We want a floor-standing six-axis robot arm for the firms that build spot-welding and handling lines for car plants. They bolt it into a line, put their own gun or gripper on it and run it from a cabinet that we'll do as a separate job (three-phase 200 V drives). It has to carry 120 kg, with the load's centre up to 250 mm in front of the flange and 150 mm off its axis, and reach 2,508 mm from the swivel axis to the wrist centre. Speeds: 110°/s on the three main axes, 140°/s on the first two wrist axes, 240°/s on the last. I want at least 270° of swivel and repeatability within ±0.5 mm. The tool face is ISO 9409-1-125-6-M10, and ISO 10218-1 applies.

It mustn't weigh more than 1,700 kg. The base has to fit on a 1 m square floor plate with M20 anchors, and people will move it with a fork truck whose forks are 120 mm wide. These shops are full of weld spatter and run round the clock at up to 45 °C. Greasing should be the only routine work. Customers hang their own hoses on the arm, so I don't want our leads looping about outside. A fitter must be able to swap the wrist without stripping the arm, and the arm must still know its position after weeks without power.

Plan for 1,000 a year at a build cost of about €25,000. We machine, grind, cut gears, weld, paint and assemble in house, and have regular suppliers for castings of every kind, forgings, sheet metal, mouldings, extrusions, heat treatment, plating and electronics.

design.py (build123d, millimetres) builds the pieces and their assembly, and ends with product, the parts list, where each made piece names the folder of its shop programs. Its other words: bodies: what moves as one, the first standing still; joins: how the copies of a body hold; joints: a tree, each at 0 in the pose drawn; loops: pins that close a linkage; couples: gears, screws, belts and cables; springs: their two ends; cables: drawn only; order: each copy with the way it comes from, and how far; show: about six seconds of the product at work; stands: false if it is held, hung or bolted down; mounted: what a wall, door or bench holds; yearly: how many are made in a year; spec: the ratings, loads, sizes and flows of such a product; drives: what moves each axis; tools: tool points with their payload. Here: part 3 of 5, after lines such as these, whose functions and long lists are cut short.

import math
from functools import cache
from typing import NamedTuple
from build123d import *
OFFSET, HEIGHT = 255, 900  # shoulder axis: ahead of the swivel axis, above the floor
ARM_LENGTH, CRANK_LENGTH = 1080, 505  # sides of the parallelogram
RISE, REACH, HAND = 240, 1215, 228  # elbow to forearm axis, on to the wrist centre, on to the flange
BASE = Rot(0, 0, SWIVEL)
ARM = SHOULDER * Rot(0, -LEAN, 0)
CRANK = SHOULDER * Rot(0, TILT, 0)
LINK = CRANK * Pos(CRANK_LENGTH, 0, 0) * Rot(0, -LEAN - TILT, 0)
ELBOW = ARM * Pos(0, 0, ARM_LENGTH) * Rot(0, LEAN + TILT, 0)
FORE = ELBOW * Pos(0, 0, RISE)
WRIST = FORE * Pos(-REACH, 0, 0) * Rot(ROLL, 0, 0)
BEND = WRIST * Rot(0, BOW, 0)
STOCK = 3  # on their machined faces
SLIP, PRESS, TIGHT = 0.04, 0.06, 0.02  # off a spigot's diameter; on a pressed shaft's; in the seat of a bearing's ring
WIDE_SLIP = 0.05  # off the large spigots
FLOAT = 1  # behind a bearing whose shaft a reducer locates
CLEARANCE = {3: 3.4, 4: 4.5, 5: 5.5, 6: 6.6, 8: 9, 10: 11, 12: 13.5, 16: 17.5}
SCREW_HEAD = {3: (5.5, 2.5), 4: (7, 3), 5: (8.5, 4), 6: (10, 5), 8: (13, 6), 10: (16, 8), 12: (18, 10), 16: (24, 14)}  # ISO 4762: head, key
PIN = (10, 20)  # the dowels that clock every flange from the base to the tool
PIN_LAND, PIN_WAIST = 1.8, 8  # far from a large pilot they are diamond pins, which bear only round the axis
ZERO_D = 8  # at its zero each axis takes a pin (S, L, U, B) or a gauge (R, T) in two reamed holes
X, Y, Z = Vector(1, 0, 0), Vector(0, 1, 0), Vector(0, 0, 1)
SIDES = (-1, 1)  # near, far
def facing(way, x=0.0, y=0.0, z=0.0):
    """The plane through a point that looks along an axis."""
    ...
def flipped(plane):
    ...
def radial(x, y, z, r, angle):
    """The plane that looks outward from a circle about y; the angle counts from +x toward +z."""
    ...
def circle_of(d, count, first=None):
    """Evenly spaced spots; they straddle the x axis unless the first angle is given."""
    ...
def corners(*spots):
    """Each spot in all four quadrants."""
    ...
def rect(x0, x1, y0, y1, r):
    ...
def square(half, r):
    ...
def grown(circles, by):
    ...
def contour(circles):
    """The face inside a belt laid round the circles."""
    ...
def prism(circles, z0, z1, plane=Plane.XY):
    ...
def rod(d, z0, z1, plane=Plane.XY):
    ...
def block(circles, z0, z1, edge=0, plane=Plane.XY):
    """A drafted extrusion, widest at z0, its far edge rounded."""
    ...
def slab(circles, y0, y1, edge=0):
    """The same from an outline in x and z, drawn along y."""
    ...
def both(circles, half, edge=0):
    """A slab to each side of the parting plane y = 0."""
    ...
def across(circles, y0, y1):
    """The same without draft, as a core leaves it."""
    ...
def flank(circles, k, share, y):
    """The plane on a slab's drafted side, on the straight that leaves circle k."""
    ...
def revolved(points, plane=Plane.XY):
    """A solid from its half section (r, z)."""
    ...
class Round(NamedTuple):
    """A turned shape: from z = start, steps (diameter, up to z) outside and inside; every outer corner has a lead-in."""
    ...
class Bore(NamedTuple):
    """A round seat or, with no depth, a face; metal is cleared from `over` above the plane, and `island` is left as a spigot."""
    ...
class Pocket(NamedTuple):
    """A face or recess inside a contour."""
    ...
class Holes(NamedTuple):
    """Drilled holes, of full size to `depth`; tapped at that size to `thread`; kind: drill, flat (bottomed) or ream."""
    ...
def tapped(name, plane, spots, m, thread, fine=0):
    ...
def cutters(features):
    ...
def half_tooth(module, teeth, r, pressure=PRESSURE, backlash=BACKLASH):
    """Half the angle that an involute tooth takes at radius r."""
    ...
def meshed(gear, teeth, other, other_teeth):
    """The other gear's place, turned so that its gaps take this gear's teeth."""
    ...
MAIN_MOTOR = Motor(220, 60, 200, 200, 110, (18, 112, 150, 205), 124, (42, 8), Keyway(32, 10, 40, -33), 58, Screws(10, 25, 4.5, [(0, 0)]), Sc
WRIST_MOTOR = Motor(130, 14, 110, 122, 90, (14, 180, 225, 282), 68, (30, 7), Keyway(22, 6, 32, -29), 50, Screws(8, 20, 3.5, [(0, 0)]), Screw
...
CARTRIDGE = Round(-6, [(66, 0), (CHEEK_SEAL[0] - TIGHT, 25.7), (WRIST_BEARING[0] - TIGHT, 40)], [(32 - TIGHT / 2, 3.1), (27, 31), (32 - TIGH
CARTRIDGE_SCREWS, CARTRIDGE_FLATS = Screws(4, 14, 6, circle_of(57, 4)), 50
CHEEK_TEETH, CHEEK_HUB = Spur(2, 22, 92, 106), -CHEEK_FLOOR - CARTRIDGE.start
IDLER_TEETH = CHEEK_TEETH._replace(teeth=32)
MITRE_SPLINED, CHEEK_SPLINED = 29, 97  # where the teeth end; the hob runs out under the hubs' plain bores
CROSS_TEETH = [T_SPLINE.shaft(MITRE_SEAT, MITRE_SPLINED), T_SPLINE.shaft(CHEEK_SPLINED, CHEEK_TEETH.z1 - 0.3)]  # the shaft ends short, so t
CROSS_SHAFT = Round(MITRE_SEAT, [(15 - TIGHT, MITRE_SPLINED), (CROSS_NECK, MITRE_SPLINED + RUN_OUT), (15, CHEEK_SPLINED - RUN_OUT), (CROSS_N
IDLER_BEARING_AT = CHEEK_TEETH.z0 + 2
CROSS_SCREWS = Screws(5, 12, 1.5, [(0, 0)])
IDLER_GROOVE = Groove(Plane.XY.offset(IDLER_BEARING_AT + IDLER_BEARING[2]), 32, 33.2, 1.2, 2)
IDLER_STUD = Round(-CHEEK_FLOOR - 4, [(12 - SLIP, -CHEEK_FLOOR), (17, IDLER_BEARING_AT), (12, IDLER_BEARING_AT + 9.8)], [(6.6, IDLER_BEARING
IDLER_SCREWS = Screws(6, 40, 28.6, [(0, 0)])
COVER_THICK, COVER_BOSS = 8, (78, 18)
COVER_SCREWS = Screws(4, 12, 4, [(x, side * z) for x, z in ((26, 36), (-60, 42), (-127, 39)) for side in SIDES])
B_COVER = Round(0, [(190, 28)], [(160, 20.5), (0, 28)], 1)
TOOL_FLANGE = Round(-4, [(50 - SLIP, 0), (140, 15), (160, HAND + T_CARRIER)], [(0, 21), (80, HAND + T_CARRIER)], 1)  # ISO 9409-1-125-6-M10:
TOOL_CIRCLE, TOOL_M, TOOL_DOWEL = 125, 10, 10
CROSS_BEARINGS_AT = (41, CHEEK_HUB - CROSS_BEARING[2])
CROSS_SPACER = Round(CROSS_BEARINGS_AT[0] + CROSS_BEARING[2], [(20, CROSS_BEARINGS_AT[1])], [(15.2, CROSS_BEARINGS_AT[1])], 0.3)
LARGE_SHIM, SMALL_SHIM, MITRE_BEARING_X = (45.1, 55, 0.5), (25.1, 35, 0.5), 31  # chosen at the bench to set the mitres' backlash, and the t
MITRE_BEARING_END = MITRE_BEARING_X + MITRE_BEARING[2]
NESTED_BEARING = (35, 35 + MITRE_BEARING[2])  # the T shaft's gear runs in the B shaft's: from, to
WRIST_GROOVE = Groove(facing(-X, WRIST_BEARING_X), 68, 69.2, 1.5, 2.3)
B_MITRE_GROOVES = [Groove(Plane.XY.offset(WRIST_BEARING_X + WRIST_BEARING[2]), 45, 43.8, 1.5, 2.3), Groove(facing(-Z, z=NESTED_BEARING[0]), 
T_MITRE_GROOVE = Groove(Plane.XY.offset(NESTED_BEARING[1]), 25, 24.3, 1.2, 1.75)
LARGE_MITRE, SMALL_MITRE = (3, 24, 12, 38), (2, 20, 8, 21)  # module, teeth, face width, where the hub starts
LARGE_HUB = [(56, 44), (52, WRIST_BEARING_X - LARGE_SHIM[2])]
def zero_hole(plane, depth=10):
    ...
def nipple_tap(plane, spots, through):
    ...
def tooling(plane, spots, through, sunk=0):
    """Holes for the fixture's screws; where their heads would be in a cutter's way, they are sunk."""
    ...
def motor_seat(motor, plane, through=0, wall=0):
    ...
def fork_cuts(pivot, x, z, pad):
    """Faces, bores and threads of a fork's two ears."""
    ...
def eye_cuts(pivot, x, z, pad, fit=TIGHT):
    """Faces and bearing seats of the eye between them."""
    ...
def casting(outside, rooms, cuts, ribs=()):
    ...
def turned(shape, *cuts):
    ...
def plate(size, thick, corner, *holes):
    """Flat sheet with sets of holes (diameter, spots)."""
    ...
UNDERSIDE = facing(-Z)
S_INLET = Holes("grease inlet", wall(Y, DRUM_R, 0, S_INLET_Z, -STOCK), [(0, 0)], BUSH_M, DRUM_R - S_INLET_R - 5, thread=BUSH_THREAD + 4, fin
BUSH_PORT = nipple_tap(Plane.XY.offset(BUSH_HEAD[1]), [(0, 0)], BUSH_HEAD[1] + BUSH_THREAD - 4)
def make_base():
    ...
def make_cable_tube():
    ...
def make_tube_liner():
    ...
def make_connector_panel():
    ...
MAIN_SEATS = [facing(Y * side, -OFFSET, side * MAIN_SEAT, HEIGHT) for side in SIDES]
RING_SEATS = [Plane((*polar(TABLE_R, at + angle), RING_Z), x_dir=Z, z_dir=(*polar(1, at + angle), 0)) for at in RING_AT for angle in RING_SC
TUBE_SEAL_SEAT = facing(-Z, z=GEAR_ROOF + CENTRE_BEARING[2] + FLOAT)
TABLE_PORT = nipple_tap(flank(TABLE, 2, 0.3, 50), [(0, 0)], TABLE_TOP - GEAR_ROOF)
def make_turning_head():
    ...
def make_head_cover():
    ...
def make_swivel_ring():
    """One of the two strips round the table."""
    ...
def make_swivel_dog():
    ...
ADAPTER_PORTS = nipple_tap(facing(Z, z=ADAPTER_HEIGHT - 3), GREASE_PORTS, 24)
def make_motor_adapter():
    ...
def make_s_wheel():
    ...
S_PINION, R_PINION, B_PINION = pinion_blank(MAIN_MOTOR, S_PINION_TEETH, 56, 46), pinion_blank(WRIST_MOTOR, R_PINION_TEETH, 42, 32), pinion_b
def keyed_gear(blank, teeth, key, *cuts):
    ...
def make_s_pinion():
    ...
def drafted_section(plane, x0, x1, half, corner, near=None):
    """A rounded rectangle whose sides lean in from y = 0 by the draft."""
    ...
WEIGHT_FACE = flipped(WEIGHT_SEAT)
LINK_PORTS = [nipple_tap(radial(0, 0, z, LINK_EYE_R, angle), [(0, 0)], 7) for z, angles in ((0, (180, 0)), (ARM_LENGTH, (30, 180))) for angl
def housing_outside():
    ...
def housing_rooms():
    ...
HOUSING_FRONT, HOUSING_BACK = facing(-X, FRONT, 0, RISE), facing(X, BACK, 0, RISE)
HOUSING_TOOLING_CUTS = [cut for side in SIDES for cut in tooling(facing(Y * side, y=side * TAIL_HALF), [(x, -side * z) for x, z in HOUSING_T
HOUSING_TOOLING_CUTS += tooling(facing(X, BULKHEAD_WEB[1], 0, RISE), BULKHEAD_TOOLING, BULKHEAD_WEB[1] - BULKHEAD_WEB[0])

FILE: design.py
HOUSING_CUTS = [
    Bore("reducer face", HOUSING_FRONT, 2 * BARREL_R + 16),
    Bore("reducer pilot", HOUSING_FRONT, R_REDUCER.case.outside[2][0], 46, 0.5, 1),
    R_REDUCER.case_screws.taps("reducer threads", HOUSING_FRONT),
    Pocket("gear case face", HOUSING_BACK, [(0, 0, CASE_R + 1), (0, 116, 34)]),
    Bore("sleeve bearing's seat", facing(X, BULKHEAD - 1, 0, RISE), SLEEVE_BEARING[1] - 2 * TIGHT, SLEEVE_BEARING[2] - 1 + FLOAT / 2, 1, 1),  # N7, as the thin aluminium hub widens when warm
    CASE_SCREWS.taps("gear case threads", HOUSING_BACK, BACK - WAIST[-2][1]),
    Holes("dowel holes", HOUSING_BACK, CASE_DOWELS, DOWEL[0] - TIGHT, DOWEL[1] / 2 + 2, kind="ream"),
    *eye_cuts(ELBOW_PIVOT, 0, 0, 140, PRESS),  # R7, as the aluminium eye widens when warm
    *fork_cuts(LINK_PIVOT, CRANK_LENGTH, 0, 112),
    *(tapped("equipment threads", facing(Y * side, -69, side * SIDE_PAD_HALF, RISE), corners((26, 52)), 8, 12) for side in SIDES),
]
R_INLET_WAY = Vector(0, 1, -1).normalized()
HOUSING_PORTS = [nipple_tap(Plane(Vector(-58, 0, RISE) + R_INLET_WAY * BARREL_R, x_dir=X, z_dir=R_INLET_WAY), [(0, 0)], 18), nipple_tap(flank(TOP_BOSSES[0], 2, 0.6, 0), [(0, 0)], 33),  # the R reducer's room
                 *(nipple_tap(radial(0, 0, 0, TAIL[0][2], angle), [(0, 0)], 28) for angle in (205, 285))]  # the elbow's bearings
TAIL_TAPS = TAIL_SCREWS.taps("clamp threads", TAIL_ENTRY)


def make_elbow_housing():
    return casting(housing_outside(), housing_rooms(), HOUSING_TOOLING_CUTS + HOUSING_CUTS + HOUSING_PORTS + [TAIL_TAPS])


ALONG = facing(X)
WRIST_MOTOR_SEATS = [facing(X, MOTOR_X, -MOTOR_Y), facing(X, MOTOR_X, MOTOR_Y), facing(X, T_MOTOR_X)]  # R, B, T


def case_outside():
    with BuildPart() as part:
        add(block(CASE_OUTLINE, CASE_PARTING, CASE_BACK, 3, ALONG))
        add(block(CASE_OUTLINE, CASE_PARTING, CASE_FRONT, CASE_EDGE, ALONG))
        add(block([(0, 0, CASE_R - 4)], CASE_PARTING, BACK - STOCK, 0, ALONG))
        add(block(rect(-MOTOR_Y - 66, MOTOR_Y + 66, -69, 69, 14), CASE_BACK - 1, MOTOR_X + STOCK, 0, ALONG))
        add(block(square(66, 16), MOTOR_X, T_MOTOR_X + STOCK, 0, ALONG))
        add(block(rect(-24, 24, 40, 126, 20), CASE_BACK - 4, T_MOTOR_X - 4, 12, ALONG))
    return part.part

def case_rooms():
    floor = SEAL_COVER_SEAT.origin.X + STOCK
    middle = revolved([(0, 100), (24, 100), (24, CASE_ROOF + STOCK), (28, CASE_ROOF + STOCK), (28, floor), (47, floor), (47, 230), (0, 230)], ALONG)
    wings = [prism([(side * MOTOR_Y, 0, r) for side in SIDES], start, CASE_ROOF, ALONG) for r, start in PINION_ROOMS]
    room = rod(CASE_MOUTH, BACK - 10, CASE_ROOF, ALONG).fuse(*wings).cut(block([(0, 0, SHOULDER_BOSS[0] / 2)], CASE_ROOF + 1, SHOULDER_BOSS[1] - STOCK, 0, ALONG))
    return [room.fuse(middle, *(rod(WRIST_MOTOR.spigot - 2 * STOCK, -40, 20, seat) for seat in WRIST_MOTOR_SEATS[:2]))]


CASE_FACE, SEAL_COVER_SEAT = facing(-X, BACK), facing(X, SEAL_COVER.outside[0][1])
SEAL_COVER_TAPS, SEAL_COVER_HOLES = SEAL_COVER_SCREWS.taps("seal cover's threads", SEAL_COVER_SEAT), SEAL_COVER_SCREWS.holes("screws", Plane.XY.offset(SEAL_COVER.outside[0][1]))
CASE_PORTS = nipple_tap(facing(X, CASE_BACK), [(0, -88), (42, 84)], CASE_BACK - CASE_ROOF)
CASE_CUTS = [
    Bore("joint face", CASE_FACE, 2 * CASE_R + 6),
    Bore("shoulder's face", facing(-X, SHOULDER_BOSS[1]), SHOULDER_BOSS[0] + 6),
    Bore("shoulder", facing(-X, SHOULDER_BOSS[1]), SEAL_COVER.inside[0][0], 5, 0.5),
    Bore("seal cover's face", SEAL_COVER_SEAT, SEAL_COVER.outside[1][0] + 2),
    Bore("shaft bearing's seat", SEAL_COVER_SEAT, SHAFT_BEARING[1], SEAL_COVER_SEAT.origin.X - CASE_ROOF, 0.5, 1),
    Holes("dowel hole", CASE_FACE, [(y, -z) for y, z in CASE_DOWELS[:1]], DOWEL[0], DOWEL[1] / 2 + 2, kind="ream"),
    Pocket("dowel slot", CASE_FACE, [(y * share, -z * share, (DOWEL[0] + TIGHT) / 2) for y, z in CASE_DOWELS[1:] for share in (0.995, 1.005)], DOWEL[1] / 2 + 1, 0.5),  # along the line of the dowels
    *(Pocket("motor face", seat, rect(-67 - 8 * (seat.origin.Y <= 0), 67 + 8 * (seat.origin.Y >= 0), *((-80, 80) if seat.origin.Y else (-67, 67)), 12)) for seat in WRIST_MOTOR_SEATS),
    *(cut for seat in WRIST_MOTOR_SEATS for cut in motor_seat(WRIST_MOTOR, seat, 0 if seat.origin.Y == 0 else MOTOR_X - CASE_ROOF + 5)),
    *CASE_SCREWS.holes("case screws", facing(X, BACK), CASE_BACK - BACK - CASE_SCREWS.grip),
    CASE_PORTS,
]


def make_gear_case():
    return casting(case_outside(), case_rooms(), [*CASE_CUTS, SEAL_COVER_TAPS])


def make_seal_cover():
    return turned(SEAL_COVER, *SEAL_COVER_HOLES)


R_WHEEL = Round(BULKHEAD, [(64, BULKHEAD + 2), (108, R_WHEEL_TEETH.z0), (R_WHEEL_TEETH.tip, R_WHEEL_TEETH.z1)], [(SLEEVE_KEY.shaft, SLEEVE_NUT_AT), (88, R_WHEEL_TEETH.z1)])  # a cup round the locknut
B_WHEEL = Round(B_WHEEL_AT, [(58, B_WHEEL_TEETH.z0), (B_WHEEL_TEETH.tip, B_WHEEL_TEETH.z1), (44, CASE_ROOF)], [(WHEEL_KEY.shaft + TIGHT, CASE_ROOF)])
SLEEVE_HOLES = SLEEVE_SCREWS.holes("screws", Plane.XY.offset(R_CARRIER + R_REDUCER.input.end))


def make_r_wheel():
    return keyed_gear(R_WHEEL, R_WHEEL_TEETH, SLEEVE_KEY)


def make_r_pinion():
    return keyed_gear(R_PINION, R_PINION_TEETH, WRIST_MOTOR.key)


def make_b_wheel():
    return keyed_gear(B_WHEEL, B_WHEEL_TEETH, WHEEL_KEY)


def make_b_pinion():
    return keyed_gear(B_PINION, B_PINION_TEETH, WRIST_MOTOR.key)


def make_drive_sleeve():
    return turned(SLEEVE, SLEEVE_KEY, *SLEEVE_HOLES)


def forearm_outside():
    r, ring = FOREARM_D / 2, FOREARM_RING_D / 2 + STOCK
    with BuildPart() as part:
        add(revolved([(0, FOREARM_END - STOCK), (r, FOREARM_END - STOCK), (r, FOREARM_RING - 19), (r + 3, FOREARM_RING - 12), (r + 10, FOREARM_RING - 9), (ring - 8, FOREARM_RING), (ring, FOREARM_RING + 8), (ring, FRONT + STOCK), (0, FRONT + STOCK)], ALONG))
        for x in FOREARM_BOSSES:
            add(block([(x, 0, 16)], r - 8, r + 8, 2))
    return part.part


def forearm_rooms():
    seat = FOREARM_END + ROLL_SEAL[2] + ROLL_BEARING[2]
    return [revolved([(0, -920), (66.5, -920), (66.5, seat + 14), (69, seat + 30), (69, -176), (96, -174), (96, -142), (121, -142), (121, -90), (0, -90)], ALONG)]


FOREARM_BACK, FOREARM_FRONT = facing(X, FRONT - 0.5), facing(-X, FOREARM_END)
FOREARM_TURNED = [
    Bore("back face", FOREARM_BACK, FOREARM_RING_D + 10),
    Bore("ring, from which the far seat is bored", FOREARM_BACK, FOREARM_RING_D + 10, FRONT - FOREARM_RING, island=FOREARM_RING_D),
    Bore("reducer flange's recess", FOREARM_BACK, 251, 19.5, 0.5, 1),
    Bore("reducer pilot", FOREARM_BACK.offset(-19.5), R_REDUCER.case.outside[0][0], 8, 0.5, 1),
    Bore("front face", FOREARM_FRONT, FOREARM_D + 10),
    Bore("bearing and seal seat", FOREARM_FRONT, ROLL_BEARING[1] - TIGHT, ROLL_SEAL[2] + ROLL_BEARING[2], 0.5, 1),
]
FOREARM_HOLES = [*R_REDUCER.case_screws.holes("ring screws", facing(-X, FRONT), 19, 36), tapped("equipment threads", facing(Z, z=FOREARM_D / 2 + 8), [(x, 0) for x in FOREARM_BOSSES], 8, 10),
                 zero_hole(facing(Z, R_ZERO, 0, FOREARM_D / 2), 8)]


def make_forearm():
    return casting(forearm_outside(), forearm_rooms(), FOREARM_TURNED + FOREARM_HOLES)


ROLL_TAPS = [cut for plane in (facing(Z, z=ROLL_TO), facing(-Z, z=ROLL_FROM)) for cut in (ROLL_SCREWS.taps("flange threads", plane), ROLL_PINS.seats(plane))]
ROLL_FLANGE_FACE, WRIST_FLANGE_FACE = (Plane.XY.offset(flange.outside[1][1]) for flange in (ROLL_FLANGE, WRIST_FLANGE))
ROLL_FLANGE_HOLES = [*ROLL_SCREWS.holes("shaft screws", Plane.XY, ROLL_FLANGE.end - ROLL_SCREWS.grip), ROLL_PINS.holes(Plane.XY),
                     R_REDUCER.carrier_screws.taps("carrier threads", ROLL_FLANGE_FACE, R_CARRIER - ROLL_TO), R_REDUCER.pin.seats(ROLL_FLANGE_FACE)]
WRIST_FLANGE_HOLES = [*ROLL_SCREWS.holes("shaft screws", Plane.XY, WRIST_FLANGE.end - ROLL_SCREWS.grip), ROLL_PINS.holes(Plane.XY),
                      WRIST_SCREWS.taps("wrist threads", WRIST_FLANGE_FACE, WRIST_FLANGE_FACE.origin.Z), WRIST_PIN.seats(WRIST_FLANGE_FACE),
                      zero_hole(facing(-Y, 0, -WRIST_FLANGE.outside[1][0] / 2, WRIST_FLANGE_FACE.origin.Z / 2))]


def make_roll_shaft():
    return turned(ROLL_SHAFT, *ROLL_TAPS)


def make_roll_flange():
    return turned(ROLL_FLANGE, *ROLL_FLANGE_HOLES)


def make_wrist_flange():
    return turned(WRIST_FLANGE, *WRIST_FLANGE_HOLES)


B_SHAFT_ENDS = (facing(-Z, z=B_SHAFT.start), facing(Z, z=B_SHAFT.end))
NEEDLE_SEATS = [cut for end in B_SHAFT_ENDS for cut in (Holes("way to the seat", end, [(0, 0)], NEEDLES[1] + 0.5, NEEDLES_DEEP - NEEDLES[2] - 2),
                                                        Holes("needle bearing's seat", end, [(0, 0)], NEEDLES[1] - SLIP, NEEDLES_DEEP + 0.5, kind="ream"))]
B_SHAFT_CUTS = [*B_TEETH.end_cuts(-1), Bore("end bearing's seat", B_SHAFT_ENDS[1], END_BEARING[1] - TIGHT / 2, B_SHAFT.end - END_BEARING_AT, 0.5, 0.5), END_GROOVE, B_GROOVES[0], B_GROOVES[1].from_behind()]
T_SHAFT_CUTS = [*T_TEETH[0].end_cuts(-1), *T_TEETH[1].end_cuts(1), T_GROOVES[0], T_GROOVES[1].from_behind()]


def make_b_shaft():
    return turned(B_SHAFT, WHEEL_KEY, *NEEDLE_SEATS, *B_SHAFT_CUTS, B_TEETH)


def make_t_shaft():
    return turned(T_SHAFT, *T_SHAFT_CUTS, *T_TEETH)


# ---------------------------------------------------------------- wrist
def wrist_outside():
    sections = [drafted_section(Plane((x, 0, 0), x_dir=-Z, z_dir=X), -high, high, half, corner) for x, high, half, corner in NECK_ROWS]
    front = across(rect(NOSE_X - STOCK, 200, -100, 100, 5), -100, 100)
    with BuildPart() as part:
        add(slab([(0, 0, KNUCKLE_R)], 0, NEAR_FACE - STOCK, 4))
        add(slab([(0, 0, KNUCKLE_R)], 0, 20))
        add(revolved([(0, 5), (KNUCKLE_R - 3, 5), (70, 20), (70, FAR_FACE + STOCK), (0, FAR_FACE + STOCK)], facing(Y)))
        add(front, mode=Mode.INTERSECT)
        add(rod(NOSE_D, NOSE_X - STOCK, 0, ALONG))
        add(Solid.make_loft(sections, ruled=True))
        add(revolved([(0, 223), (WRIST_D / 2 - 15, 223), (WRIST_D / 2, 238), (WRIST_D / 2, WRIST_BACK + STOCK), (0, WRIST_BACK + STOCK)], ALONG))
    return part.part


def wrist_rooms():
    along = revolved([(0, -80), (36, -80), (36, GEAR_ROOM_X - 4), (30, GEAR_ROOM_X - 2), (30, 80), (38, 95), (38, 165), (42, 185), (42, 250), (53, 275), (53, 340), (0, 340)], ALONG)
    return [along.fuse(revolved([(0, -80), (30, -80), (30, -5), (37.5, 15), (37.5, 80), (0, 80)], facing(Y)))]


WRIST_REAR, WRIST_NOSE, WRIST_NEAR, WRIST_FAR = facing(X, WRIST_BACK), facing(-X, NOSE_X), facing(-Y, y=NEAR_FACE), facing(Y, y=FAR_FACE)
SCREW_SLOTS = [Pocket("screw slot", Plane(way * 53.5, x_dir=X, z_dir=way), rect(150, WRIST_BACK - WRIST_SCREWS.grip, *sorted((side * 7, side * 33)), 5), 0, 24) for way in (Y, -Y, Z, -Z) for side in SIDES]
WRIST_CUTS = [
    Bore("back face", WRIST_REAR, WRIST_D + 10),
    Bore("flange pilot", WRIST_REAR, 112, 6, 0.5, 1),
    Holes("flange screws", WRIST_REAR, WRIST_SCREWS.spots, CLEARANCE[WRIST_SCREWS.m], WRIST_SCREWS.grip + 1),
    WRIST_PIN.holes(flipped(WRIST_REAR)),
    Bore("nose face", WRIST_NOSE, 160),
    Bore("gear room", WRIST_NOSE, END_CAP[0], GEAR_ROOM_X - NOSE_X, 0.5, 1),
    Bore("mitre bearing's seat", facing(-X, GEAR_ROOM_X), WRIST_BEARING[1] - TIGHT, WRIST_BEARING_X + WRIST_BEARING[2] - GEAR_ROOM_X, 0.5),
    WRIST_GROOVE,
    Bore("carrier face", WRIST_FAR, 150),
    Bore("carrier pilot", WRIST_FAR, B_REDUCER.carrier.outside[0][0], 34, 0.5, 1),
    B_REDUCER.carrier_screws.taps("carrier threads", WRIST_FAR),
    B_REDUCER.pin.seats(WRIST_FAR),
    Bore("near face", WRIST_NEAR, 124),
    Bore("cheek bearing's seat", WRIST_NEAR, WRIST_BEARING[1] - TIGHT, CHEEK_BEARING_Y - NEAR_FACE, 0.5, 1),
    zero_hole(facing(-Y, B_ZERO, NEAR_FACE), 8),
    *SCREW_SLOTS,
]


def make_wrist_body():
    return casting(wrist_outside(), wrist_rooms(), WRIST_CUTS)


B_SEAT = facing(Y, y=FAR_FACE + B_REDUCER.faces[0])
FAR_CHEEK_CREST = FAR_CHEEK_IN + FAR_CHEEK_EDGE + 1


def bend_outside():
    far = [slab(FAR_CHEEK, FAR_CHEEK_CREST, FAR_CHEEK_IN, FAR_CHEEK_EDGE), slab(FAR_CHEEK, FAR_CHEEK_CREST, B_SEAT.origin.Y + STOCK, 2)]
    return (both(BRIDGE, BRIDGE_R + 5) & rod(2 * BRIDGE_R, T_SEAT - STOCK, 0, ALONG)).fuse(slab(NEAR_CHEEK, CHEEK_IN, CHEEK_TOP - STOCK), *far)


def bend_rooms():
    mitres = across([(CROSS_X, 0, 19)], -90, 20).fuse(rod(40, -170, CROSS_X, ALONG), rod(124 - 2 * STOCK, -170, -137, ALONG))
    return [slab(grown(CHEEK_ROOM, -2), CHEEK_TOP - 10, CHEEK_FLOOR - STOCK), across([(0, 0, 19)], -90, -40), across([(0, 0, 80 - STOCK)], 40, 110), mitres]


CHEEK_FACE, T_FACE = facing(-Y, y=CHEEK_TOP), facing(-X, T_SEAT)
CARTRIDGE_SEATS, IDLER_SEAT = [facing(-Y, x, CHEEK_FLOOR) for x in (0, CROSS_X)], facing(-Y, CROSS_X / 2, CHEEK_FLOOR)
T_INLET = nipple_tap(B_SEAT, [(CROSS_X - 10, 0)], B_SEAT.origin.Y - 22)
BEND_TOOLING_CUTS = tooling(B_SEAT, BEND_TOOLING, B_SEAT.origin.Y - FAR_CHEEK_IN)
BEND_CUTS = [
    Pocket("cover face", CHEEK_FACE, grown(NEAR_CHEEK, 4)),
    Pocket("gear room", CHEEK_FACE, CHEEK_ROOM, CHEEK_FLOOR - CHEEK_TOP, 0.5),
    *(cut for seat, depth in zip(CARTRIDGE_SEATS, (16, 26.5)) for cut in (Bore("cartridge seat", seat, CHEEK_SEAL[0], depth, 0.5), CARTRIDGE_SCREWS.taps("cartridge threads", seat))),
    Bore("seat of the second cartridge's nose", CARTRIDGE_SEATS[1].offset(-26.5), WRIST_BEARING[0], 46.5, 0.5),
    Bore("idler stud's seat", IDLER_SEAT, 12, 4.5, 0.5),
    IDLER_SCREWS.taps("idler thread", IDLER_SEAT.offset(-4), 11),
    COVER_SCREWS.taps("cover threads", CHEEK_FACE),
    Pocket("B reducer's face", B_SEAT, [(x, -z, r + 4) for x, z, r in FAR_CHEEK[::-1]]),
    Bore("B reducer's bore", B_SEAT, B_REDUCER.case.outside[0][0], B_SEAT.origin.Y - FAR_CHEEK_IN + 1, 0.5, 1),
    B_REDUCER.case_screws.taps("B reducer's threads", B_SEAT),
    *BEND_TOOLING_CUTS,
    Pocket("T reducer's face", T_FACE, square(96, 12)),
    Bore("T reducer's pilot", T_FACE, T_REDUCER.case.outside[2][0], 14.5, 0.5, 1),
    Bore("mitre room", T_FACE.offset(-14.5), 47, 26, 0.5),
    T_REDUCER.case_screws.taps("T reducer's threads", T_FACE),
    T_INLET,
    zero_hole(facing(-Y, B_ZERO, CHEEK_TOP), CHEEK_IN - CHEEK_TOP + 2),
    zero_hole(facing(Y, T_ZERO[0], B_SEAT.origin.Y, T_ZERO[1])),
]


def make_bend_housing():
    return casting(bend_outside(), bend_rooms(), BEND_CUTS)


def cover_outside():
    return block(grown(NEAR_CHEEK, -1), -2, COVER_THICK, 2).fuse(block([(0, 0, COVER_BOSS[0] / 2)], 0, COVER_BOSS[1], 4))


COVER_PORT = nipple_tap(Plane.XY.offset(COVER_BOSS[1]), [(0, 0)], COVER_BOSS[1])
COVER_CUTS = [Pocket("joint face", UNDERSIDE, grown(NEAR_CHEEK, 4)), *COVER_SCREWS.holes("screws", Plane.XY, COVER_THICK - COVER_SCREWS.grip), COVER_PORT,
              Holes("zero pin's way", Plane.XY.offset(COVER_THICK), [(B_ZERO, 0)], ZERO_D + 0.5, COVER_THICK + 1)]


def make_cheek_cover():
    return casting(cover_outside(), [], COVER_CUTS)


B_COVER_HOLES = B_REDUCER.case_screws.holes("screws", Plane.XY.offset(B_REDUCER.faces[0] - B_REDUCER.faces[1]), 0, B_COVER.end)
B_COVER_PORT = nipple_tap(Plane.XY.offset(B_COVER.end), [(40, 0)], 8)
CARTRIDGE_CUTS = [*CARTRIDGE_SCREWS.holes("screws", facing(-Z)),
                  *(Pocket("flat", facing(-Z, z=CARTRIDGE.start), rect(*sorted((side * CARTRIDGE_FLATS / 2, side * CARTRIDGE_FLATS)), -36, 36, 11), 0.5 - CARTRIDGE.start, 1) for side in SIDES)]
CROSS_TAPS = [CROSS_SCREWS.taps("end thread", end) for end in (facing(-Z, z=CROSS_SHAFT.start), facing(Z, z=CROSS_SHAFT.end))]
CHEEK_GEAR = Round(CHEEK_HUB, [(21.5, CHEEK_HUB + 1), (26, CHEEK_TEETH.z0), (CHEEK_TEETH.tip, CHEEK_TEETH.z1)], [(T_SPLINE.major + TIGHT, CHEEK_SPLINED), (T_SPLINE.minor, CHEEK_TEETH.z1)])
IDLER_GEAR = Round(CHEEK_TEETH.z0, [(IDLER_TEETH.tip, CHEEK_TEETH.z1), (44, CHEEK_TEETH.z1 + 2)], [(27, IDLER_BEARING_AT), (IDLER_BEARING[1] - TIGHT, CHEEK_TEETH.z1 + 2)])
TOOL_FACE = Plane.XY.offset(TOOL_FLANGE.end)
TOOL_PORT = nipple_tap(Plane.XY.offset(TOOL_FLANGE.inside[0][1]), [(0, 0)], TOOL_FLANGE.inside[0][1] - TOOL_FLANGE.start - 1)
TOOL_CUTS = [TOOL_PORT, T_REDUCER.pin.seats(UNDERSIDE), *T_REDUCER.carrier_screws.holes("carrier screws", Plane.XY, TOOL_FLANGE.end - T_REDUCER.carrier_screws.grip),
             tapped("tool threads", TOOL_FACE, circle_of(TOOL_CIRCLE, 6), TOOL_M, 18), Holes("tool dowel hole", TOOL_FACE, [(TOOL_CIRCLE / 2, 0)], TOOL_DOWEL, 11, kind="ream")]


def make_b_cover():
    return turned(B_COVER, *B_COVER_HOLES, B_COVER_PORT)


def make_cartridge():
    return turned(CARTRIDGE, *CARTRIDGE_CUTS)


def make_cross_shaft():
    return turned(CROSS_SHAFT, *CROSS_TEETH, *CROSS_TAPS)


def make_cross_spacer():
    return turned(CROSS_SPACER)


def make_cheek_gear():
    return turned(CHEEK_GEAR, CHEEK_TEETH, T_SPLINE.hub(CHEEK_GEAR.start, CHEEK_GEAR.end))


def make_idler_gear():
    return turned(IDLER_GEAR, IDLER_TEETH, IDLER_GROOVE)


def make_idler_stud():
    return turned(IDLER_STUD)


def make_tool_flange():
    return turned(TOOL_FLANGE, *TOOL_CUTS)


# ---------------------------------------------------------------- bought parts, drawn simply
@cache
def make_cap_screw(m, length):
    head, key = SCREW_HEAD[m]
    tip = min(0.12 * m, 0.6)
    with BuildPart() as part:
        add(revolved([(0, -length), (m / 2 - tip, -length), (m / 2, tip - length), (m / 2, 0), (head / 2, 0), (head / 2, 0.9 * m), (head / 2 - 0.09 * m, m), (0, m)]))
        with BuildSketch(Plane.XY.offset(m)):
            RegularPolygon(key / 2, 6, major_radius=False)
        extrude(amount=-0.55 * m, mode=Mode.SUBTRACT)
    return part.part


@cache
def make_set_screw(m, length):
    with BuildPart() as part:
        add(Round(-length, [(m, 0)], edge=0.6).solid())
        with BuildSketch():
            RegularPolygon(m / 4, 6, major_radius=False)
        extrude(amount=-m / 2, mode=Mode.SUBTRACT)
    return part.part


@cache
def ring(bore, outside, width):
    """A washer, spacer or needle bearing."""
    return turned(Round(0, [(outside, width)], [(bore, width)], 0))


@cache
def bearing_ring(size, outer, share=0.4, inset=0):
    """One of a bearing's two rings; the rolling elements are drawn as a ridge on the inner one."""
    bore, outside, width = size
    split, ridge = bore + share * (outside - bore), 0.25 * (outside - bore)
    if outer:
        return turned(Round(inset, [(outside, width - inset)], [(split + 0.1, 0.25 * width), (split + ridge + 0.1, 0.75 * width), (split + 0.1, width - inset)], 0.3))
    return turned(Round(0, [(split, 0.25 * width + 0.05), (split + ridge, 0.75 * width - 0.05), (split, width)], [(bore, width)], 0.3))


@cache
def lip_seal(size):
    shaft, bore, width = size
    r, rim = shaft / 2, (bore + SEAL_PRESS) / 2
    with BuildPart() as part:
        add(revolved([(r, 1), (r + 2.5, 0), (r + 2.5, width - 2), (rim - 2, width - 2), (rim - 2, 0), (rim, 0), (rim, width), (r + 0.8, width)]))
    return part.part


def wrapped_bush(bore, outside, length):
    return turned(Round(0, [(outside + SLIP, length)], [(bore + 2 * SLIP, length)]))


def snap_ring(groove):
    with BuildPart() as part:
        add(groove.band(groove.thick))
        Box(groove.d, 0.2 * groove.d if groove.inside else 2, 4 * groove.thick, align=(Align.MIN, Align.CENTER, Align.CENTER), mode=Mode.SUBTRACT)
    return part.part


def make_end_cap():
    d, width = END_CAP
    return turned(Round(0, [(d + SEAL_PRESS, width)], [(d - 6, width - 2.5), (0, width)]))


@cache
def locknut(thread, outside, height):
    with BuildPart() as part:
        add(Round(0, [(outside, height)], [(thread, height)]).solid())
        with PolarLocations(outside / 2, 4):
            Box(5, 7, 2 * height + 2, mode=Mode.SUBTRACT)
    return part.part


@cache
def parallel_key(key):
    with BuildPart() as part:
        add(key.place.inverse() * key.key())
    return part.part


@cache
def make_dowel(size):
    return turned(Round(0, [size], edge=0.8))


@cache
def make_diamond_pin():
    """Its upper half is relieved along x."""
    (d, length), waist = PIN, PIN_WAIST / 2
    tip = waist * math.sqrt(d ** 2 - PIN_LAND ** 2) / (PIN_WAIST - PIN_LAND)
    with BuildPart() as part:
        add(make_dowel(PIN))
        with BuildSketch(Plane.XY.offset(length / 2)):
            Circle(d)
            Polygon((waist, 0), (0, tip), (-waist, 0), (0, -tip), mode=Mode.SUBTRACT)
        extrude(amount=length, mode=Mode.SUBTRACT)
    return part.part


def make_buffer(d, height, m, stud):
    with BuildPart() as part:
        add(revolved([(0, -stud), (m / 2, -stud), (m / 2, 0), (d / 2, 0), (d / 2, 4), (d / 2 - 2, height), (0, height)]))
        fillet(part.edges().sort_by(Axis.Z)[-1], 4)
    return part.part


def make_overrun_switch():
    return turned(Round(SWITCH_OUT - SWITCH_LENGTH, [(SWITCH_M, SWITCH_OUT)]))


@cache
def make_nut(m, flats, height):
    with BuildPart() as part:
        with BuildSketch():
            RegularPolygon(flats / 2, 6, major_radius=False)
        extrude(amount=height)
        add(Round(0, [(1.16 * flats, height)], edge=0.07 * flats).solid(), mode=Mode.INTERSECT)
        add(rod(m, 0, height), mode=Mode.SUBTRACT)
    return part.part


def make_earth_stud():
    return turned(Round(0, [(EARTH_NUT[0], EARTH_STUD)], edge=0.3))


def make_earth_lug():
    """Its lead leaves along +x."""
    with BuildPart() as part:
        add(prism([(0, 0, 6), (12, 0, 2)], 0, 1))
        add(rod(LUG_BARREL, 10, LUG_REACH, facing(X, z=LUG_BARREL / 2 + 0.2)))
        add(rod(6.4, 0, 1), mode=Mode.SUBTRACT)
    return part.part


def make_grease_nipple():
    with BuildPart() as part:
        add(Round(-NIPPLE_THREAD, [(NIPPLE_M, 0), (8, 5), (4.5, 7), (6.5, 11)], edge=0.8).solid())
        with BuildSketch():
            RegularPolygon(5.5, 6, major_radius=False)
        extrude(amount=4)
    return part.part


def make_reducing_bush():
    with BuildPart() as part:
        add([make_nut(BUSH_PORT.drill, *BUSH_HEAD), Round(-BUSH_THREAD, [(BUSH_M, 1)]).solid()])
        add(BUSH_PORT.solids(), mode=Mode.SUBTRACT)
    return part.part


def make_inlet(k):
    length, screws = INLET_LENGTHS[k], INLET_SCREWS[k]
    shell = rect(0.5 - length / 2, length / 2 - 0.5, 0.5 - INLET_WIDTH / 2, INLET_WIDTH / 2 - 0.5, 4)
    with BuildPart() as part:
        add(plate((length + 31, INLET_WIDTH + 8), screws.grip, 4, (CLEARANCE[screws.m], screws.spots)))
        add(prism(shell, -INLET_DEPTH, 28))
        add(prism(grown(shell, -2.5), 12, 28), mode=Mode.SUBTRACT)
        with Locations((0, 0, 12)), GridLocations(15, 14, length // 18, 2):
            Cylinder(1.5, 12, align=(Align.CENTER, Align.CENTER, Align.MIN))
    return part.part


CLAMP_TAPS = CLAMP_SCREWS.taps("threads", Plane.XY)


def make_harness_clamp():
    """It hangs under z = 0, its bore along y; the two halves are drawn as one."""
    with BuildPart() as part:
        Box(*CLAMP_SIZE, align=(Align.CENTER, Align.CENTER, Align.MAX))
        fillet(part.edges().filter_by(Axis.Z), 5)
        add([across([(0, -CLAMP_AXIS, GUARD_D / 2 + 0.1)], -20, 20), *CLAMP_TAPS.solids()], mode=Mode.SUBTRACT)
    return part.part


BUNDLE_TAPS = CLAMP_SCREWS.taps("threads", flipped(BUNDLE_SEAT))


def bundle_clamp(half, *holes):
    """It has a bore along z for each lead, and its seat toward +x; halves and insert are drawn as one."""
    with BuildPart() as part:
        with BuildSketch():
            add(contour(rect(-BUNDLE_HALF, BUNDLE_AXIS, -half, half, 3)))
            for kind, spots in LANES:
                with Locations(*spots):
                    Circle(LEAD[kind] / 2 + 0.1, mode=Mode.SUBTRACT)
        extrude(amount=BUNDLE_LENGTH / 2, both=True)
        add(cutters(holes), mode=Mode.SUBTRACT)
    return part.part


def make_tail_clamp():
    """Its spigot lines the hole; the two halves are drawn as one."""
    with BuildPart() as part:
        add([prism(TAIL_FLANGE, 0, TAIL_SCREWS.grip), Round(-TAIL_WALL, [(TAIL_HOLE - 3, 1)], edge=1).solid()])
        add([rod(GUARD_D + 0.2, -TAIL_WALL, TAIL_SCREWS.grip), *cutters(TAIL_SCREWS.holes("screws", Plane.XY))], mode=Mode.SUBTRACT)
    return part.part


def socket_plane(motor, k):
    return facing(-Y, 0, -motor.body / 2, SOCKETS[k])


def motor_cavity(motor):
    """The room in which the rotor turns: collar, rotor, brake disc and encoder hub."""
    _, stator, brake, end = motor.ends
    return [(motor.collar[0], 24), (motor.rotor, stator - 14), (30, stator + 12), (0.7 * motor.body, stator + 20), (30, brake), (12, brake + 16), (0.6 * motor.cap, brake + 18)]

def motor_shell(motor, z0, z1):
    """The frame between two heights, without the rotor's room."""
    flange, stator, brake, end = motor.ends
    steps = [(d + 0.2, z + (0.1 if d > following else -0.1)) for (d, z), (following, _) in zip(motor_cavity(motor), motor_cavity(motor)[1:] + [(0, 0)])]
    with BuildPart() as part:
        with BuildSketch():
            add(contour(square(motor.flange / 2, motor.corner)))
            with Locations(*motor.screws.spots):
                Circle(CLEARANCE[motor.screws.m] / 2, mode=Mode.SUBTRACT)
        extrude(amount=flange)
        with BuildSketch(Plane.XY.offset(flange)):
            RegularPolygon(motor.body / 2, 8, major_radius=False, rotation=22.5)
            Circle(0.52 * motor.body, mode=Mode.INTERSECT)
        extrude(amount=stator - flange)
        add(Round(-SPIGOT_LENGTH, [(motor.spigot - WIDE_SLIP, 1)], edge=0.8).solid())
        add(Round(stator, [(motor.body - 4, brake)], edge=2).solid())
        add(Round(brake, [(motor.cap, end)], edge=4).solid())
        add([rod(plug.socket, -1, SOCKET_LENGTH, socket_plane(motor, k)) for k, plug in enumerate(motor.plugs)])
        add(Round(-10, steps, edge=0).solid(), mode=Mode.SUBTRACT)
        add(rod(2 * motor.flange, z0, z1), mode=Mode.INTERSECT)
    return part.part


def stator(motor):
    return motor_shell(motor, -10, motor.ends[1])


def brake(motor):
    return motor_shell(motor, *motor.ends[1:3])


def encoder(motor):
    return motor_shell(motor, *motor.ends[2:])


def end_tap(motor):
    return motor.end_screw.taps("end thread", facing(-Z, z=-motor.shaft))


def rotor(motor):
    with BuildPart() as part:
        add(Round(-motor.shaft, [(motor.key.shaft, -motor.collar[1]), *motor_cavity(motor)]).solid())
        add(motor.key.key())
        add(end_tap(motor).solids(), mode=Mode.SUBTRACT)
    return part.part


def straight_plug(plug):
    return turned(Round(2, [(plug.d, plug.end)], [(plug.socket, SOCKET_LENGTH), (0, plug.end)]))


def elbow_plug(plug):
    with BuildPart() as part:
        add(straight_plug(plug))
        add(rod(plug.outlet, -PLUG_REACH, 0, plug.mouth))
    return part.part


def grommet_back(wall):
    """The groove is 2 wider than the cast wall."""
    return -wall - 2 - GROMMET_LIP[1]


def grommet(hole, wall, *leads):
    """With a bore for each lead (diameter, spot); its split is not drawn."""
    lip, thick, back = hole + 2 * min(GROMMET_LIP[0], hole // 10), GROMMET_LIP[1], grommet_back(wall)
    return turned(Round(back, [(lip, back + thick), (hole + GROMMET_SQUEEZE, 0), (lip, thick)], edge=1), *(rod(d + 0.3, back, thick, facing(Z, *spot)) for d, spot in leads))


def reducer_case(unit):
    front, back = unit.faces
    spigots = [(d - WIDE_SLIP * (k != 1), z) for k, (d, z) in enumerate(unit.case.outside)]
    return turned(unit.case._replace(outside=spigots), Holes("case holes", Plane.XY.offset(back), unit.case_screws.spots, CLEARANCE[unit.case_screws.m], back - front + 0.1, kind="flat"))


def carrier_taps(unit):
    return unit.carrier_screws.taps("carrier threads", facing(-Z))


def reducer_carrier(unit, bolted_through=True):
    screws, ((pilot, length), *steps) = unit.carrier_screws, unit.carrier.outside
    holes = screws.holes("carrier holes", Plane.XY, unit.carrier.end - screws.grip) if bolted_through else [carrier_taps(unit)]
    return turned(unit.carrier._replace(outside=[(pilot - WIDE_SLIP, length), *steps]), *holes, unit.pin.holes(Plane.XY))


CENTRE_GEAR_TAPS = {"S": S_WHEEL_SCREWS.taps("wheel threads", Plane.XY.offset(S_REDUCER.input.outside[3][1])), "R": SLEEVE_SCREWS.taps("sleeve threads", Plane.XY.offset(R_REDUCER.input.end))}


def make_main_input():
    return turned(MAIN_REDUCER.input, MAIN_MOTOR.key.slot(MAIN_REDUCER.input.inside[0][1], MAIN_REDUCER.input.end))


T_INPUT_TAP = CROSS_SCREWS.taps("end thread", facing(Z, z=T_REDUCER.input.end))


def make_b_input():
    with BuildPart() as part:
        add(turned(B_REDUCER.input))
        add(MITRE_KEY._replace(z=MITRE_KEY.z - FAR_FACE).key())
    return part.part


def make_t_input():
    return turned(T_REDUCER.input, T_SPLINE.shaft(CROSS_X - T_CARRIER - MITRE_SPLINED - 1, T_REDUCER.input.end), T_INPUT_TAP)


def mitre_gear(module, teeth, width, start, bore, hub, *cuts):
    """Straight teeth on a 45 degree cone whose apex is the origin; the hub points to +z."""
    pitch, s = module * teeth / 2, math.sqrt(0.5)
    cone, virtual = pitch / s, teeth / s
    inner = 1 - width / cone

    def heel(rise, scale=1.0):
        return (pitch + rise * s) * scale, (pitch - rise * s) * scale

    def gap(scale):
        rises = [module * f for f in (-1.2, -0.5, 0, 0.5, 1.3)]
        sides = [(rise, (cone + rise) * (math.pi / virtual - half_tooth(module, virtual, cone + rise) + 0.003)) for rise in rises]
        points = [(rise, way * half) for way in SIDES for rise, half in sides[::way]]
        return Wire.make_polygon([(heel(rise, scale)[0], half * scale, heel(rise, scale)[1]) for rise, half in points])

    toe = heel(-2 * module, inner)
    with BuildPart() as part:
        add(revolved([(bore / 2, toe[1]), toe, heel(module, inner), heel(module), heel(-2 * module), (bore / 2, heel(-2 * module)[1])]))
        add(Round(start, list(hub), [(bore, hub[-1][1])], 0.3).solid())
        space = Solid.make_loft([gap(inner - 0.05), gap(1.05)], ruled=True)
        add([Rot(0, 0, 360 * (k + 0.5) / teeth) * space for k in range(teeth)], mode=Mode.SUBTRACT)
        for cut in cuts:
            add(cut, mode=Mode.SUBTRACT)
    return part.part


def make_large_mitre():
    end = WRIST_BEARING_X + WRIST_BEARING[2]
    return mitre_gear(*LARGE_MITRE, 35.03, [*LARGE_HUB, (WRIST_BEARING[0] + TIGHT / 2, end)], MITRE_KEY.slot(0, end + 1), rod(MITRE_BEARING[1], 0, FAR_FACE + B_REDUCER.input.start))


def make_b_shaft_mitre():
    seat = [rod(MITRE_BEARING[1] - TIGHT, 0, NESTED_BEARING[1]), rod(38, 0, MITRE_BACK - 1)]
    return mitre_gear(*LARGE_MITRE, B_SPLINE.minor, [*LARGE_HUB, (WRIST_BEARING[0] + TIGHT / 2, MITRE_HUB)], *seat, B_SPLINE.hub(0, MITRE_HUB + 1), B_SPLINE.mouth(MITRE_HUB - 0.5, MITRE_HUB + 1), *cutters(B_MITRE_GROOVES))


def make_small_mitre():
    hub = [(29, MITRE_BEARING_X - SMALL_SHIM[2]), (MITRE_BEARING[0] + TIGHT / 2, MITRE_BEARING_END), (21.5, CROSS_BEARINGS_AT[0])]
    return mitre_gear(*SMALL_MITRE, T_SPLINE.minor, hub, T_SPLINE.hub(0, MITRE_BACK), T_SPLINE.mouth(MITRE_SPLINED, MITRE_BACK))


def make_t_shaft_mitre():
    end = MITRE_BACK - 1.5
    hub = [(29, NESTED_BEARING[0] - SMALL_SHIM[2]), (MITRE_BEARING[0] + TIGHT / 2, end)]
    return mitre_gear(*SMALL_MITRE, T_SPLINE.minor, hub, T_SPLINE.hub(0, MITRE_BACK), T_SPLINE.mouth(end - 0.5, MITRE_BACK), *T_MITRE_GROOVE.solids())


def make_coupling():
    start, middle = COUPLING.start, COUPLING.inside[0][1]
    return turned(COUPLING, T_SPLINE.hub(start, middle), T_SPLINE.mouth(start + 0.5, start - 1), WRIST_MOTOR.key.slot(middle, COUPLING.end))


# ---------------------------------------------------------------- where things stand
def at(frame, plane):
    return frame * plane.location


HEAD = Location()
S_UNIT = Pos(0, 0, DECK)
S_WHEEL_AT = S_UNIT * Pos(0, 0, S_REDUCER.input.outside[3][1])
S_ROTOR = meshed(S_WHEEL_AT, S_WHEEL_TEETH.teeth, S_MOTOR.location, S_PINION_TEETH.teeth)
MAIN_UNITS = [Plane((-OFFSET, side * HUB_FACE, HEIGHT), x_dir=X * -side, z_dir=Y * side).location for side in SIDES]
CARRIERS = [at(frame, facing(Y * side, y=side * HUB_FACE)) for frame, side in zip((ARM, CRANK), SIDES)]
ADAPTERS = [unit * Pos(0, 0, MAIN_REDUCER.faces[1]) for unit in MAIN_UNITS]
MAIN_MOTORS = [S_MOTOR.location, *(adapter * Pos(0, 0, ADAPTER_HEIGHT) for adapter in ADAPTERS)]  # S, L, U
WRIST_MOTORS = [at(FORE, seat) for seat in WRIST_MOTOR_SEATS]
PANEL_AT = at(BASE, PANEL)
PIVOTS = [ELBOW, ELBOW * Pos(CRANK_LENGTH, 0, 0), CRANK * Pos(CRANK_LENGTH, 0, 0)]  # elbow, top and foot of the link
RODS = [balancer * Pos(0, 0, DRAWN_OUT) for balancer in BALANCERS]
EYES = [*BALANCERS, *(balancer * Pos(0, 0, SPAN.length) * Rot(0, 180, 0) for balancer in BALANCERS)]
EYE_SEATS = [eye * facing(Y * side, y=-side * EYE_BEARING[2] / 2).location for eye, side in zip(EYES, 2 * SIDES)]
STUD_CAPS = [seat * Pos(0, 0, EYE_BEARING[2]) for seat in EYE_SEATS]
AXIS, ROLLED = at(FORE, ALONG), at(WRIST, ALONG) * Pos(0, 0, REACH)  # z along the forearm; the second turns with the wrist
R_ROTOR = meshed(AXIS, R_WHEEL_TEETH.teeth, WRIST_MOTORS[0], R_PINION_TEETH.teeth)
B_ROTOR = meshed(ROLLED, B_WHEEL_TEETH.teeth, WRIST_MOTORS[1], B_PINION_TEETH.teeth)
WRIST_FLANGE_AT = ROLLED * Pos(0, 0, ROLL_FROM) * Rot(180, 0, 0)
MITRES = at(WRIST, ALONG)
B_INPUT = meshed(MITRES, LARGE_MITRE[1], at(WRIST, facing(Y)), LARGE_MITRE[1])
CROSS_1 = meshed(MITRES, SMALL_MITRE[1], at(BEND, facing(-Y)), SMALL_MITRE[1])
IDLER = meshed(CROSS_1, CHEEK_TEETH.teeth, at(BEND, facing(-Y, CROSS_X / 2)), IDLER_TEETH.teeth)
CROSS_2 = meshed(IDLER, IDLER_TEETH.teeth, at(BEND, facing(-Y, CROSS_X)), CHEEK_TEETH.teeth)
T_INPUT = meshed(CROSS_2, SMALL_MITRE[1], at(BEND, facing(-X, CROSS_X)), SMALL_MITRE[1])
SHAFT_ENDS = [*(shaft * Pos(0, 0, CHEEK_GEAR.end) for shaft in (CROSS_1, CROSS_2)), *(shaft * facing(-Z, z=MITRE_SEAT).location for shaft in (CROSS_1, CROSS_2, T_INPUT))]
T_UNIT, TOOL = at(BEND, facing(X, T_CARRIER)), at(BEND, facing(-X, T_CARRIER))
B_CASE = at(BEND, WRIST_FAR)
GROMMETS, SWITCH_GROMMETS = [wall.location for wall in LEAD_EXITS], [FLOOR.location * Pos(*spot) for spot in SWITCH_EXITS]
LIDS = [FLOOR_LID.location, *(at(ARM, lid) for lid in ARM_LIDS), TURRET_LID.location]
MOTORS = [*((MAIN_MOTOR, place) for place in MAIN_MOTORS), *((WRIST_MOTOR, place) for place in WRIST_MOTORS)]
PLUG_TURNS = ((180, 0, 0, 0, 180, -90), (180, 0, 0, 0, 180, -145))
POWER_PLUGS, ENCODER_PLUGS = ([at(place, socket_plane(motor, k)) * Rot(0, 0, turn) for (motor, place), turn in zip(MOTORS, turns)] for k, turns in enumerate(PLUG_TURNS))  # S, L, U, R, B, T
GREASED = [(at(BASE, S_INLET.plane), BUSH_PORT), (HEAD, TABLE_PORT), *((adapter, ADAPTER_PORTS) for adapter in ADAPTERS), (FORE, CASE_PORTS), (at(BEND, CHEEK_FACE), COVER_PORT), (B_CASE * Pos(0, 0, B_REDUCER.faces[1]), B_COVER_PORT),
           (BEND, T_INLET), (TOOL, TOOL_PORT), *((ELBOW, port) for port in HOUSING_PORTS), *((LINK, port) for port in LINK_PORTS)]
GREASE_PLACES = [at(frame, ports.plane) * Pos(x, y) for frame, ports in GREASED for x, y in ports.spots]  # by turns nipple and vent
SWITCHES = [*(at(BASE, seat) for seat in S_SWITCHES), *(seat.location for seat in HEAD_SWITCHES), at(ARM, CORNER_SWITCH)]
SWITCH_NUTS = [*SWITCHES[:2], *(place * facing(-Z, z=-SWITCH_EAR[1]).location for place in SWITCHES[2:4]), SWITCHES[4]]
LUG_PLACE = PANEL_AT * Pos(*EARTH_AT) * Rot(0, 180, 90)
INLET_PLACES = [PANEL_AT * Pos(x, y, PANEL_THICK) for x, y in INLETS]
WRIST_BEARINGS = [MITRES * Pos(0, 0, WRIST_BEARING_X), at(WRIST, facing(-Y, y=CHEEK_BEARING_Y))]
MITRE_BEARINGS = [MITRES * Pos(0, 0, NESTED_BEARING[0]), T_INPUT * Pos(0, 0, MITRE_BEARING_X)]
ROLL_FLANGE_AT, WRIST_JOINT = ROLLED * Pos(0, 0, ROLL_TO), at(WRIST_FLANGE_AT, WRIST_FLANGE_FACE)
DOWELLED = [("Base", S_REDUCER.pin, BASE * S_UNIT), ("Lower arm", MAIN_REDUCER.pin, CARRIERS[0]), ("Crank", MAIN_REDUCER.pin, CARRIERS[1]), ("Roll flange", R_REDUCER.pin, at(ROLL_FLANGE_AT, ROLL_FLANGE_FACE)),
            ("Roll shaft", ROLL_PINS, ROLL_FLANGE_AT), ("Roll shaft", ROLL_PINS, WRIST_FLANGE_AT), ("Wrist flange", WRIST_PIN, WRIST_JOINT), ("Wrist body", B_REDUCER.pin, at(WRIST, WRIST_FAR)),
            ("Tool flange", T_REDUCER.pin, T_UNIT), ("Counterweight", WEIGHT_PINS, at(CRANK, WEIGHT_FACE))]


def pair(frame, y):
    """Two places on a pivot's axis, y to each side of its middle and looking outward."""
    return [at(frame, facing(Y * side, y=side * y)) for side in SIDES]


def shaft_end(place, motor):
    return at(place, facing(-Z, z=-motor.shaft))


def copies(shape, *places):
    return [place * shape for place in places]


if __name__ == "__main__":
    elbow, link = ELBOW_PIVOT, LINK_PIVOT
    assembly = Compound(children=[
        BASE * make_base(),  # Base-1
        BASE * make_cable_tube(),  # Cable tube-1
        BASE * make_tube_liner(),  # Tube liner-1
        BASE * BASE_CLAMP * bundle_clamp(52, *BUNDLE_SCREWS.holes("screws", BUNDLE_SEAT)),  # Base cable clamp-1
        *BUNDLE_SCREWS.placed(at(BASE, BASE_CLAMP_SEAT)),  # Base clamp screw
        PANEL_AT * make_connector_panel(),  # Connector panel-1
        *PANEL_SCREWS.placed(PANEL_AT),  # Panel screw
        INLET_PLACES[0] * make_inlet(0),  # Harness socket-1
        INLET_PLACES[1] * make_inlet(1),  # Signal socket-1
        *(screw for screws, place in zip(INLET_SCREWS, INLET_PLACES) for screw in screws.placed(place)),  # Socket screw
        *copies(make_buffer(*S_BUFFER), *(at(BASE, p) for p in S_BUFFERS)),  # Swivel buffer
        REAR_STOP.location * make_buffer(*REAR_BUFFER),  # Rear buffer-1
        *copies(make_buffer(*BUFFER), *(p.location for p in L_BUFFERS), *(at(CRANK, p) for p in CRANK_BUFFERS), at(ARM, ARM_STOPS[1])),  # Buffer
        *(pin for _, pins, place in DOWELLED if pins.diamond for pin in pins.placed(place)),  # Diamond pin
        *(pin for _, pins, place in DOWELLED if not pins.diamond for pin in pins.placed(place)),  # Flange dowel
        *copies(make_overrun_switch(), *SWITCHES),  # Overrun switch
        *copies(make_nut(*SWITCH_NUT), *SWITCH_NUTS),  # Switch nut
        LUG_PLACE * Pos(0, 0, -PANEL_THICK) * make_earth_stud(),  # Earth stud-1
        LUG_PLACE * make_earth_lug(),  # Earth lug-1
        LUG_PLACE * Pos(0, 0, 1) * make_nut(*EARTH_NUT),  # Earth nut-1
        at(BASE, EARTH_SEAT) * ring(8.4, 16, EARTH_SCREWS.grip),  # Earth washer-1
        *EARTH_SCREWS.placed(at(BASE, EARTH_SEAT)),  # Earth screw

        S_UNIT * Rot(0, 0, S_MOTOR_ANGLE) * reducer_case(S_REDUCER),  # S reducer case-1
        BASE * S_UNIT * reducer_carrier(S_REDUCER, False),  # S reducer carrier-1
        S_UNIT * turned(S_REDUCER.input, CENTRE_GEAR_TAPS["S"]),  # S reducer centre gear-1
        *S_REDUCER.case_screws.placed(S_CASE.location),  # S case screw
        *S_REDUCER.carrier_screws.placed(at(BASE, facing(-Z, z=DECK))),  # S carrier screw
        S_WHEEL_AT * make_s_wheel(),  # S wheel-1
        *S_WHEEL_SCREWS.placed(S_WHEEL_AT),  # S wheel screw
        S_ROTOR * make_s_pinion(),  # S pinion-1
        shaft_end(S_ROTOR, MAIN_MOTOR) * Pos(0, 0, 0.5) * ring(11, 42, 4),  # S pinion washer-1
        *MAIN_MOTOR.end_screw.placed(shaft_end(S_ROTOR, MAIN_MOTOR)),  # S pinion screw with thread lock
        HEAD * make_turning_head(),  # Turning head-1
        Pos(0, 0, GEAR_ROOF) * bearing_ring(CENTRE_BEARING, False),  # Centre bearing inner-1
        Pos(0, 0, GEAR_ROOF) * bearing_ring(CENTRE_BEARING, True),  # Centre bearing outer-1
        Pos(TUBE_SEAL_SEAT.origin) * lip_seal(TUBE_SEAL),  # Tube seal-1
        DOG.location * make_swivel_dog(),  # Swivel dog-1
        *DOG_SCREWS.placed(DOG.location),  # Dog screw
        *copies(make_swivel_ring(), *(Pos(0, 0, RING_Z) * Rot(0, 0, angle) for angle in RING_AT)),  # Swivel ring
        *RING_SCREWS.placed(*(seat.location for seat in RING_SEATS)),  # Ring screw with thread lock
        HATCH.location * make_head_cover(),  # Head cover-1
        *HATCH_SCREWS.placed(HATCH.location),  # Head cover screw

        *copies(stator(MAIN_MOTOR), *MAIN_MOTORS),  # Main motor stator
        *copies(brake(MAIN_MOTOR), *MAIN_MOTORS),  # Main motor brake
        *copies(encoder(MAIN_MOTOR), *MAIN_MOTORS),  # Main motor encoder
        *copies(rotor(MAIN_MOTOR), S_ROTOR, *MAIN_MOTORS[1:]),  # Main motor rotor
        *MAIN_MOTOR.screws.placed(*MAIN_MOTORS),  # Main motor screw
        *copies(reducer_case(MAIN_REDUCER), *MAIN_UNITS),  # Main reducer case
        *copies(reducer_carrier(MAIN_REDUCER), *CARRIERS),  # Main reducer carrier
        *copies(make_main_input(), *MAIN_UNITS),  # Main reducer input gear
        *MAIN_REDUCER.carrier_screws.placed(*CARRIERS),  # Main carrier screw
        *copies(make_motor_adapter(), *ADAPTERS),  # Motor adapter
        *MAIN_REDUCER.case_screws.placed(*(seat.location for seat in MAIN_SEATS)),  # Adapter screw
        at(BASE, S_INLET.plane) * make_reducing_bush(),  # Reducing bush-1
        *copies(make_grease_nipple(), *GREASE_PLACES[::2]),  # Grease nipple
        *copies(make_set_screw(NIPPLE_M, VENT_LENGTH), *GREASE_PLACES[1::2]),  # Vent plug
